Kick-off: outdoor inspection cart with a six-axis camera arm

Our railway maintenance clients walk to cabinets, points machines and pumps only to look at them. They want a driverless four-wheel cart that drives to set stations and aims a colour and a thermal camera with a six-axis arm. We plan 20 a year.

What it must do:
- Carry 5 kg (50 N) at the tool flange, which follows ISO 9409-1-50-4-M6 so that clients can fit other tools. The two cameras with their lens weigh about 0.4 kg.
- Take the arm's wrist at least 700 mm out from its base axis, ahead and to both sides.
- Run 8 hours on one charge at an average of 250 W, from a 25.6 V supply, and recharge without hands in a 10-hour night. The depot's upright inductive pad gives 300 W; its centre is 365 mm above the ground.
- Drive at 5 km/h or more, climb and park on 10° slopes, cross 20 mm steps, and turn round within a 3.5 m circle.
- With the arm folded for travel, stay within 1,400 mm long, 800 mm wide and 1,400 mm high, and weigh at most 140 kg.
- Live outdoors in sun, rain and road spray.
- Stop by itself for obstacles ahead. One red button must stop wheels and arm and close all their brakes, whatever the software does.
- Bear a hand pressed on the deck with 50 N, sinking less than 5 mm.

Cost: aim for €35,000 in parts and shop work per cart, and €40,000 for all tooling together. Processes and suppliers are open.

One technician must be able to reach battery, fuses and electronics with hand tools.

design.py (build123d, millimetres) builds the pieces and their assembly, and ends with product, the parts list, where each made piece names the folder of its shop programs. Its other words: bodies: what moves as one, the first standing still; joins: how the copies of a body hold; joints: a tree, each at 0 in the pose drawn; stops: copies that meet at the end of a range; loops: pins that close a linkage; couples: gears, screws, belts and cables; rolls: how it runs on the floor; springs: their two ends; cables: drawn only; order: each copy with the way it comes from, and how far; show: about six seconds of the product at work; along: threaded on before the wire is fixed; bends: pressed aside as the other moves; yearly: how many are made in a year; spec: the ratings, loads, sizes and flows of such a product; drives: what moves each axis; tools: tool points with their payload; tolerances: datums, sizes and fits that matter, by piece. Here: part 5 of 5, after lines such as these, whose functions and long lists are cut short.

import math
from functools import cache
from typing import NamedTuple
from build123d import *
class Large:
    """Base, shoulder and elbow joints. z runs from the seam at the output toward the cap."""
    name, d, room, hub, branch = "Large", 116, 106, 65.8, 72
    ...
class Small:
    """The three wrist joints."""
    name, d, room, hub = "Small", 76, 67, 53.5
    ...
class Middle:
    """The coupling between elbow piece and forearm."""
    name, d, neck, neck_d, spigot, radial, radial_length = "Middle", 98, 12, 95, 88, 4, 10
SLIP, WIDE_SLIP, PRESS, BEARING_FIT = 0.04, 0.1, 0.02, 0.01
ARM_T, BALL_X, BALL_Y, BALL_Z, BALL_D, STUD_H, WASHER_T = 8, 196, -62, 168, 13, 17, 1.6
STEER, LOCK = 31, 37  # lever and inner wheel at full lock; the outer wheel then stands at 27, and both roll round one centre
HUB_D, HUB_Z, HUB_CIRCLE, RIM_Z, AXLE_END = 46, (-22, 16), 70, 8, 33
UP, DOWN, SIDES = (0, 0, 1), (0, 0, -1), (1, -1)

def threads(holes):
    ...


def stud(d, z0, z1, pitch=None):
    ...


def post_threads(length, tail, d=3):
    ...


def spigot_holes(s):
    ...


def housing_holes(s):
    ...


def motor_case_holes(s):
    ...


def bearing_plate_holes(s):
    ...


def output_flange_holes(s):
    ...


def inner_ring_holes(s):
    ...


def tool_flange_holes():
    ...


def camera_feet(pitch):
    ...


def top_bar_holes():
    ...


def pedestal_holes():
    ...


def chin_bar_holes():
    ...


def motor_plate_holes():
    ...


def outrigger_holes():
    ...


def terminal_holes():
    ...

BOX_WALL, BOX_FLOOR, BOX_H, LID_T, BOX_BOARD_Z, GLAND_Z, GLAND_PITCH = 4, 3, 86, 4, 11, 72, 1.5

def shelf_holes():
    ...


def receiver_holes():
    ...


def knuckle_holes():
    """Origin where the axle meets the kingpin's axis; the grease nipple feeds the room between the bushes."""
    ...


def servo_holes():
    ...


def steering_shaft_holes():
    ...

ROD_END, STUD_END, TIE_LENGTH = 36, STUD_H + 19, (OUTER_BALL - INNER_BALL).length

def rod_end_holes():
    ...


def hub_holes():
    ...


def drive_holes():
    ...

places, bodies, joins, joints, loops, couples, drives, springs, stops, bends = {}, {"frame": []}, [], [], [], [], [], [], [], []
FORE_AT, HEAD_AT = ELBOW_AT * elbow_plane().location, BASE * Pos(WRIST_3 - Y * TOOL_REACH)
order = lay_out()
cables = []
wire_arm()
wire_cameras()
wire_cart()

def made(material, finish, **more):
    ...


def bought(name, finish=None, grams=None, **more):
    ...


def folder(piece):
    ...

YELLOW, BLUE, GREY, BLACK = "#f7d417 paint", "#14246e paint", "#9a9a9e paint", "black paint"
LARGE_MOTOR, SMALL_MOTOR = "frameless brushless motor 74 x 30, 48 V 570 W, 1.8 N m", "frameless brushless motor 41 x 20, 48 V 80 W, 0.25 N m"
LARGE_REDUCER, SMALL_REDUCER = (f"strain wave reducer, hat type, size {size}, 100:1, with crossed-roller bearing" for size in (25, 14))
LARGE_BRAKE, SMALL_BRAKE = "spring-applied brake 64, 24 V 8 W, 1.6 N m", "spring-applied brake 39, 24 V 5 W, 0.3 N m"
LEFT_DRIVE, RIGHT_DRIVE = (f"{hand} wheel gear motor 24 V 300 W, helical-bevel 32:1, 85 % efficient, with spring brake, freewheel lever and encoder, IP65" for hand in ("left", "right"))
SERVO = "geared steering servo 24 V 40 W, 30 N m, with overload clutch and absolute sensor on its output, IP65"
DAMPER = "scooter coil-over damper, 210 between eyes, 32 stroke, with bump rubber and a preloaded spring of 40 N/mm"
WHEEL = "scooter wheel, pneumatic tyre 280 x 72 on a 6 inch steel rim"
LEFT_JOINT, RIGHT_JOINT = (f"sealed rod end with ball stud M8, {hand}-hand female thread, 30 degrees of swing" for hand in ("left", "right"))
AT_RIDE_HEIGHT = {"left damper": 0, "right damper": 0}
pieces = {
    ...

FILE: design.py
    "Beacon base": bought("rubber gasket 46 x 22.5 x 6, EPDM", "black rubber", 9, material="rubber EPDM"),
    "Beacon": bought("LED beacon 44, blue, 24 V 2 W", "#17708f plastic", 26, threads=[stud(22, 0, -16, 1.5)]),
    "Tube plug": bought("ribbed plug for 30 x 30 x 2 tube, LDPE", "black plastic", 4),
    "Conduit guide": made("PA12", "black plastic"),
    "Conduit clamp": bought("screw-on clamp for 20 mm conduit, PA66", "black plastic", 4),
    "Grommet 34": bought("rubber grommet for a 34 mm hole, EPDM", "black rubber", 5, material="rubber EPDM"),
    "Grommet 48": bought("rubber grommet for a 48 mm hole, EPDM", "black rubber", 8, material="rubber EPDM"),
    "Large lead sleeve": bought("silicone sleeve for a 3 mm lead", "white rubber", 0.1, material="silicone"),
    "Small lead sleeve": bought("silicone sleeve for a 2 mm lead", "white rubber", 0.1, material="silicone"),
    "Terminal fuses": bought("battery terminal fuse holder with covered fuses of 125 A, 15 A and 10 A, 58 V", "red plastic", 120),
    "Minus terminal": bought("battery terminal with two covered studs, 150 A", "black plastic", 60),
    "Plus boot": bought("insulating boot for an M8 battery terminal, red, EPDM", "red rubber", 9, material="rubber EPDM"),
    "Minus boot": bought("insulating boot for an M8 battery terminal, black, EPDM", "black rubber", 9, material="rubber EPDM"),
    "Panel nut": bought("panel nut M22 x 1.5", "black plastic", 3, threads=[{**stud(22, 0, 5, 1.5), "male": False}]),
    "Rail": made("mild steel S235", BLACK),
    "Rail tie": made("mild steel S235", BLACK),
    "Front post": made("mild steel S235", BLACK),
    "Rear post": made("mild steel S235", BLACK),
    "Tower tube": made("mild steel S235", BLACK),
    "Cross tube": made("mild steel S235", BLACK),
    "Rack post": made("mild steel S235", BLACK),
    "Rack rail": made("mild steel S235", BLACK),
    "Top bar": made("mild steel S235", BLACK, threads=threads(top_bar_holes())),
    "Chin bar": made("mild steel S235", BLACK, threads=threads(chin_bar_holes())),
    "Pedestal plate": made("mild steel S235", BLACK, threads=threads(pedestal_holes())),
    "Damper lug": made("mild steel S235", BLACK),
    "Motor plate": made("mild steel S235", BLACK, threads=threads(motor_plate_holes())),
    "Left mudguard": made("PA12", "black plastic"),
    "Right mudguard": made("PA12", "black plastic"),
    "Outrigger": made("mild steel S235", BLACK, threads=threads(outrigger_holes())),
    "Tail plate": made("mild steel S235", BLACK),
    "Battery tray": made("mild steel S235", BLACK),
    "Battery clamp": made("mild steel S235", BLACK),
    "Servo plate": made("mild steel S235", BLACK),
    "Shelf": made("aluminium 5052-H32", "aluminium", threads=threads(shelf_holes())),
    "Battery": bought("LiFePO4 battery 25.6 V 100 Ah with protection board, thermistor and hold-down ledges, IP65", "dark grey plastic", 21900, threads=threads(terminal_holes())),
    "Charge receiver": bought("inductive charge receiver 29 V 300 W", "grey plastic", 1400, threads=threads(receiver_holes())),
    "Radar": bought("obstacle radar sensor 60 GHz, 12 V 2 W, 0.2 to 10 m, 120 x 30 degrees, CAN, IP67", "black plastic", 110),
    "Arm controller": bought("DC arm controller 48 V 1000 W with brake resistor, two-channel safe torque off and a fused output, IP54", "grey paint", 2500),
    "Computer": bought("fanless computer 12 V 40 W with radio, satellite positioning and inertial unit, IP65", "black anodised aluminium", 1900),
    "Wheel driver": bought("two-channel wheel motor driver 24 V 2 x 40 A with two-channel safe torque off, enable input, separate logic supply, brake outputs and a fused servo port, IP65", "aluminium", 650),
    "48 V converter": bought("potted DC converter 24 V to 48 V 1000 W with enable input and soft start, 10 mA when disabled, IP67", "aluminium", 1300),
    "12 V converter": bought("potted DC converter 24 V to 12 V 120 W, IP67", "aluminium", 220),
    "Contactor": bought("sealed contactor 24 V 150 A with a 4 W coil, a mirror contact and an auxiliary make contact, IP67", "black plastic", 350),
    "Precharge resistor": bought("aluminium-housed resistor 15 ohm 50 W with leads", "aluminium", 30),
    "Safety relay": bought("two-channel safety relay 24 V 2 W with monitored reset, six force-guided contacts and a signal contact, in an IP65 case", "yellow plastic", 340),
    "Isolator": bought("two-pole battery isolator 150 A for a 22 mm panel hole, with terminal boot, IP67", "red plastic", 220, threads=[stud(22, 0, -14, 1.5)]),
    "Reset button": bought("push button 22, blue, one make contact, 24 V 3 A, with moulded lead, IP67", "#2a8fc8 plastic", 30, threads=[stud(22, 0, -14, 1.5)]),
    "Power button": bought("latching push button 22, green, one make contact, 24 V 3 A, with moulded lead, IP67", "green plastic", 30, threads=[stud(22, 0, -14, 1.5)]),
    "Power board": made("FR4", "green plastic"),
    "Board box": made("PA12", "grey plastic"),
    "Box lid": made("PA12", "grey plastic"),
    "Box gasket": made("foam", "black rubber"),
    "Gland M12": bought("GLAND M12"),
    "Vent M12": bought("membrane vent M12 x 1.5, IP67", "black plastic", 2, threads=[stud(12, 0, -8, GLAND_PITCH)]),
    "Gland nut": bought("lock nut M12 x 1.5 for cable glands, brass", "nickel", 2, threads=[{**stud(12, 0, 3, GLAND_PITCH), "male": False}]),
    "Pivot lug": made("structural steel S355", BLACK),
    "Crush sleeve": made("mild steel S235", BLACK),
    "Wishbone": made("structural steel S355", BLACK),
    "Knuckle": made("structural steel S355", BLACK, threads=threads(knuckle_holes())),
    "Steering arm": made("structural steel S355", BLACK),
    "Pivot bush": made("acetal (POM)", "black plastic"),
    "Kingpin bush": made("phosphor bronze", "bronze"),
    "Wishbone pin": made("stainless steel 303", "stainless steel"),
    "Upper damper pin": made("stainless steel 303", "stainless steel"),
    "Lower damper pin": made("stainless steel 303", "stainless steel"),
    "Kingpin": made("alloy steel 42CrMo4", "zinc steel", threads=[stud(12, -20.5, -36)]),
    "Grease nipple": bought("grease nipple DIN 71412 A M6", "zinc steel", 3, threads=[stud(6, 0, -5)]),
    "Stub axle": made("alloy steel 42CrMo4", "zinc steel", threads=[stud(12, HUB_Z[1] + 2.5, AXLE_END)]),
    "Hub spacer": made("aluminium 6061-T6", "aluminium"),
    "Damper body": bought(DAMPER, BLACK, 260),
    "Damper rod": bought(DAMPER, "chrome", 140),
    "Bump rubber": bought(DAMPER, "black rubber", 8, material="rubber"),
    "Coil spring": bought(DAMPER, BLACK, 240),
    "Steering column": made("aluminium 6061-T6", "aluminium"),
    "Steering shaft": made("steel C45", "zinc steel", threads=threads(steering_shaft_holes())),
    "Steering lever": made("structural steel S355", BLACK),
    "Servo case": bought(SERVO, BLACK, 1100, threads=threads(servo_holes())),
    "Servo output": bought(SERVO, "steel", 80),
    "Tie rod": made("steel C45", BLACK, threads=[{**stud(8, k * (TIE_LENGTH / 2 - ROD_END - 6), k * (TIE_LENGTH / 2 - ROD_END + 14)), "left": k < 0} for k in SIDES]),
    "Rod end": bought(RIGHT_JOINT, "zinc steel", 36, threads=threads(rod_end_holes())),
    "Rod end ball": bought(RIGHT_JOINT, "zinc steel", 22, threads=[stud(8, -STUD_H - ARM_T + 1, -STUD_END)]),
    "Left-hand rod end": bought(LEFT_JOINT, "zinc steel", 36, threads=[{**threads(rod_end_holes())[0], "left": True}]),
    "Left-hand rod end ball": bought(LEFT_JOINT, "zinc steel", 22, threads=[stud(8, -STUD_H - ARM_T + 1, -STUD_END)]),
    "Front hub": made("aluminium 6061-T6", BLACK, threads=threads(hub_holes())),
    "Rear hub": made("steel C45", BLACK, threads=threads(hub_holes())),
    "Rim": bought(WHEEL, BLACK, 1100),
    "Tyre": bought(WHEEL, "black rubber", 1300, material="rubber"),
    "Left drive case": bought(LEFT_DRIVE, BLACK, 6300, threads=threads(drive_holes())),
    "Left drive shaft": bought(LEFT_DRIVE, "steel", 500, threads=[stud(12, HUB_Z[1] - 1, AXLE_END + 1)]),
    "Right drive case": bought(RIGHT_DRIVE, BLACK, 6300, threads=threads(drive_holes())),
    "Right drive shaft": bought(RIGHT_DRIVE, "steel", 500, threads=[stud(12, HUB_Z[1] - 1, AXLE_END + 1)]),
    "Key": bought("parallel key DIN 6885 A 6x6x28", "steel", 8),
    "Foot": made("aluminium 6061-T6", GREY),
    "Large housing": made("aluminium A356", GREY, threads=threads(housing_holes(Large))),
    "Wrist 1 housing": made("aluminium A356", GREY, threads=threads(housing_holes(Small))),
    "Wrist 2 housing": made("aluminium A356", GREY, threads=threads(housing_holes(Small))),
    "Wrist 3 housing": made("aluminium A356", GREY, threads=threads(housing_holes(Small))),
    "Elbow piece": made("aluminium A356", GREY),
    "Upper arm tube": made("aluminium 6061-T6", "aluminium"),
    "Forearm tube": made("aluminium 6061-T6", "aluminium"),
    "Upper arm flange": made("aluminium 6061-T6", "aluminium", threads=threads(spigot_holes(Large))),
    "Forearm flange": made("aluminium 6061-T6", "aluminium", threads=threads(spigot_holes(Middle))),
    "Wrist flange": made("aluminium 6061-T6", "aluminium", threads=threads(spigot_holes(Small))),
    "Tool flange": made("aluminium 6061-T6", "aluminium", threads=threads(tool_flange_holes())),
    "Camera bracket": made("aluminium 5052-H32", "aluminium"),
    "Tool socket": bought("sealed panel socket M8, 4 pins, 60 V 3 A, with a 2 A fuse in its lead", "nickel", 7, threads=[stud(8, 0, -9), stud(8, 2, 7, 1)]),
    "Socket cap": bought("screw cap for an M8 socket, IP67", "black plastic", 1, threads=[{**stud(8, 2, 7.5, 1), "male": False}]),
    "Camera": bought("machine-vision camera 29 x 29, C mount, 12 V 3 W", "#2f93c8 paint", 90, threads=[*threads(camera_feet(12)), {"male": False, "d": 25.4, "pitch": 0.8, "from": [0, -21, 21], "to": [0, -17, 21]}]),
    "Lens": bought("C-mount lens 25 mm", "black paint", 95, threads=[stud(25.4, 0, -4, 0.8)]),
    "Thermal camera": bought("thermal camera 44 x 42, 12 V 2 W", "black paint", 190, threads=threads(camera_feet(16))),
    "Elbow tie": bought("cable tie 450 with conduit loop", "black plastic", 4),
    "Wrist tie": bought("cable tie 300 with conduit loop", "black plastic", 3),
    "Lead clamp": bought("stand-off cable clamp for a 4 mm lead, M4, PA66", "white plastic", 1, threads=threads(camera_feet(0)[:1])),
    "Large band": made("rubber EPDM", "black rubber"),
    "Middle band": made("rubber EPDM", "black rubber"),
    "Small band": made("rubber EPDM", "black rubber"),
    "Large motor case": made("aluminium 6061-T6", "aluminium", threads=threads(motor_case_holes(Large))),
    "Large bearing plate": made("aluminium 6061-T6", "aluminium", threads=threads(bearing_plate_holes(Large))),
    "Large rotor shaft": made("alloy steel 42CrMo4", "steel"),
    "Large output flange": made("aluminium 6061-T6", "aluminium", threads=threads(output_flange_holes(Large))),
    "Clamp ring": made("structural steel S355", "zinc steel"),
    "Large cable tube": made("aluminium 6061-T6", "aluminium"),
    "Large cap": made("PA12", BLUE),
    "Large gasket": made("foam", "black rubber"),
    "Large driver board": made("FR4", "green plastic"),
    "Large stator": bought(LARGE_MOTOR, "copper", 510),
    "Large rotor": bought(LARGE_MOTOR, "nickel", 180),
    "Large wave generator": bought(LARGE_REDUCER, "steel", 170),
    "Large flexspline": bought(LARGE_REDUCER, "steel", 130),
    "Large circular spline": bought(LARGE_REDUCER, "steel", 220),
    "Large output bearing inner": bought(LARGE_REDUCER, "steel", 290, threads=threads(inner_ring_holes(Large))),
    "Large output bearing outer": bought(LARGE_REDUCER, "steel", 370),
    "Large brake": bought(LARGE_BRAKE, "blackened steel", 210),
    "Large brake disc": bought(LARGE_BRAKE, "steel", 30),
    "Large encoder head": bought("two-track magnetic encoder head 64, 3.3 V", "black plastic", 45),
    "Large motor track": bought("incremental magnetic ring 34", "dark grey plastic", 8),
    "Large output track": bought("absolute magnetic ring 34", "dark grey plastic", 10),
    "Large bearing inner": bought("BEARING 6805"),
    "Large bearing outer": bought("BEARING 6805"),
    "Large bearing spring": bought("preload disc spring for a 37 mm seat, 0.3 thick", "blackened steel", 1, material="spring steel", flexible=True),
    "Large tube bearing inner": bought("sealed ball bearing 6703, 17 x 23 x 4", "steel", 2),
    "Large tube bearing outer": bought("sealed ball bearing 6703, 17 x 23 x 4", "steel", 2),
    "Large seal": bought("ORING 106x2"),
    "Large felt ring": bought("felt ring 24 x 17.5 x 1.2", "grey plastic", 0.1, material="felt"),
    "Small motor case": made("aluminium 6061-T6", "aluminium", threads=threads(motor_case_holes(Small))),
    "Small bearing plate": made("aluminium 6061-T6", "aluminium", threads=threads(bearing_plate_holes(Small))),
    "Small rotor shaft": made("alloy steel 42CrMo4", "steel"),
    "Small output flange": made("aluminium 6061-T6", "aluminium", threads=threads(output_flange_holes(Small))),
    "Small cable tube": made("aluminium 6061-T6", "aluminium"),
    "Small cap": made("PA12", BLUE),
    "Small gasket": made("foam", "black rubber"),
    "Small driver board": made("FR4", "green plastic"),
    "Small stator": bought(SMALL_MOTOR, "copper", 80),
    "Small rotor": bought(SMALL_MOTOR, "nickel", 38),
    "Small wave generator": bought(SMALL_REDUCER, "steel", 40),
    "Small flexspline": bought(SMALL_REDUCER, "steel", 35),
    "Small circular spline": bought(SMALL_REDUCER, "steel", 55),
    "Small output bearing inner": bought(SMALL_REDUCER, "steel", 95, threads=threads(inner_ring_holes(Small))),
    "Small output bearing outer": bought(SMALL_REDUCER, "steel", 135),
    "Small brake": bought(SMALL_BRAKE, "blackened steel", 60),
    "Small brake disc": bought(SMALL_BRAKE, "steel", 9),
    "Small encoder head": bought("two-track magnetic encoder head 39, 3.3 V", "black plastic", 14),
    "Small motor track": bought("incremental magnetic ring 23", "dark grey plastic", 4),
    "Small output track": bought("absolute magnetic ring 23", "dark grey plastic", 5),
    "Small bearing inner": bought("BEARING 6803"),
    "Small bearing outer": bought("BEARING 6803"),
    "Small bearing spring": bought("preload disc spring for a 26 mm seat, 0.3 thick", "blackened steel", 0.5, material="spring steel", flexible=True),
    "Small tube bearing inner": bought("sealed ball bearing 6700, 10 x 15 x 4", "steel", 1),
    "Small tube bearing outer": bought("sealed ball bearing 6700, 10 x 15 x 4", "steel", 1),
    "Small seal": bought("ORING 67x1.5"),
    "Small felt ring": bought("felt ring 16 x 11 x 1.2", "grey plastic", 0.1, material="felt"),
    "Bearing 6003 inner": bought("BEARING 6003-2RS C3", "steel", 14),
    "Bearing 6003 outer": bought("BEARING 6003-2RS C3", "steel", 25),
    "Button screw M3x6": bought("ISO7380 M3x6"),
    "Button screw M5x8": bought("ISO7380 M5x8"),
    "Dowel 3x8": bought("ISO2338 3x8"),
    "Dowel 4x10": bought("ISO2338 4x10"),
    "Dowel 4x32": bought("ISO2338 4x32"),
    "Dowel 5x22": bought("ISO2338 5x22"),
    "Dowel 6x10": bought("ISO2338 6x10"),
    "Dowel 8x20": bought("ISO2338 8x20"),
    "Dowel 10x30": bought("ISO2338 10x30"),
    "Lock nut M6": bought("ISO7040 M6"),
    "Lock nut M8": bought("ISO7040 M8"),
    "Lock nut M12": bought("ISO7040 M12"),
    "Screw M3x20": bought("ISO4762 M3x20"),
    "Screw M3x25": bought("ISO4762 M3x25"),
    "Screw M4x8": bought("ISO4762 M4x8"),
    "Screw M4x10": bought("ISO4762 M4x10"),
    "Screw M4x25": bought("ISO4762 M4x25"),
    "Screw M4x30": bought("ISO4762 M4x30"),
    "Screw M5x8": bought("ISO4762 M5x8"),
    "Screw M5x12": bought("ISO4762 M5x12"),
    "Screw M5x20": bought("ISO4762 M5x20"),
    "Screw M5x30": bought("ISO4762 M5x30"),
    "Screw M6x12": bought("ISO4762 M6x12"),
    "Screw M6x40": bought("ISO4762 M6x40"),
    "Screw M6x45": bought("ISO4762 M6x45"),
    "Screw M8x12": bought("ISO4762 M8x12"),
    "Screw M8x16": bought("ISO4762 M8x16"),
    "Screw M8x20": bought("ISO4762 M8x20"),
    "Screw M8x25": bought("ISO4762 M8x25"),
    "Screw M2.5x20": bought("ISO4762 M2.5x20"),
    "Spacer M3x6": bought("hexagon spacer M3 x 6, male and female", "brass", 1, threads=post_threads(6, 6)),
    "Spacer M3x12": bought("hexagon spacer M3 x 12, male and female", "brass", 2, threads=post_threads(12, 6)),
    "Spacer M3x25": bought("hexagon spacer M3 x 25, male and female", "brass", 4, threads=post_threads(25, 12)),
    "Sunk screw M3x8": bought("ISO10642 M3x8"),
    "Sunk screw M4x10": bought("ISO10642 M4x10"),
    "Thin nut M8": bought("ISO4035 M8"),
    "Left-hand nut M8": bought("thin nut M8, left-hand thread", "zinc steel", 3, threads=[{**stud(8, 0, 4), "male": False, "left": True}]),
    "Small washer M12": bought("small washer ISO 7092 M12", "zinc steel", 3),
    "Washer M12": bought("ISO7089 M12"),
    "Wide washer M6": bought("wide washer ISO 7093 M6", "zinc steel", 3),
    "Spacer M6x80": bought("hexagon spacer M6 x 80, male and female, steel", "zinc steel", 52, threads=post_threads(80, 10, 6)),
    "Cap screw": bought("sealing screw M3 x 6, button head with O-ring, stainless", "stainless steel", 0.5, threads=[stud(3, 0, -6)]),
    "E-clip": bought("DIN6799 8"),
    "Insert M3": bought("INSERT M3x6"),
    "Insert M5": bought("INSERT M5x8"),
    "Clinch nut M5": bought("CLINCH M5"),
}

product = {
    "name": "Outdoor inspection cart with a six-axis camera arm",
    "yearly": 20,
    "pieces": {name: entry if "bought" in entry else {"folder": folder(name), **entry} for name, entry in pieces.items()},
    "bodies": bodies, "joins": joins, "joints": joints, "loops": loops, "couples": couples, "springs": springs, "stops": stops, "bends": bends, "drives": drives, "cables": cables, "order": order,
    "rolls": {"along": [0, -1, 0], "wheels": [[f"{side} {end} wheel", f"Tyre-{k + 1}"] for k, (end, side) in enumerate((e, s) for e in ("front", "rear") for s in ("left", "right"))]},
    # The cable tube carries the output's angle through its press fit.
    "tolerances": {f"{s.name} {piece}": {"features": [{"at": [s.tube_d / 2 + 1 + more, 0, 0], "size": band}]}
                   for s in (Large, Small) for piece, more, band in (("cable tube", PRESS, "h6"), ("output flange", 0, "H7"))},
    "tools": [{"on": "Tool flange-1", "at": list(HEAD_AT.position), "payload_kg": 5}],
    "show": [
        {"move": {"roll": 500}, "seconds": 1.2},
        {"move": {"steering": STEER - 1, **AT_RIDE_HEIGHT}, "seconds": 0.4},
        {"move": {"steering": 1 - STEER, **AT_RIDE_HEIGHT, "shoulder": 35, "elbow": -25, "wrist 1": -10}, "seconds": 1},
        {"move": {"steering": 0, **AT_RIDE_HEIGHT, "base": -110, "shoulder": 50, "elbow": -10, "wrist 1": 15, "wrist 2": 15, "wrist 3": 45}, "seconds": 1.3},
        {"move": {"base": 10, "shoulder": 45, "elbow": -45, "wrist 1": -20, "wrist 2": -35, "wrist 3": -20}, "seconds": 1.5},
        {"move": {"base": 0, "shoulder": 30, "elbow": -15, "wrist 1": 0, "wrist 2": 0, "wrist 3": 0}, "seconds": 0.8},
        {"move": {"shoulder": 0, "elbow": 0}, "seconds": 0.6},
    ],
    "spec": {"grams": 125000, "volts": 25.6, "watts": 250, "run_hours": 8, "size": [None, None, 1235],
             "loads": [{"on": "Tool flange-1", "newtons": 50, "way": [0, 0, -1]}]},
}
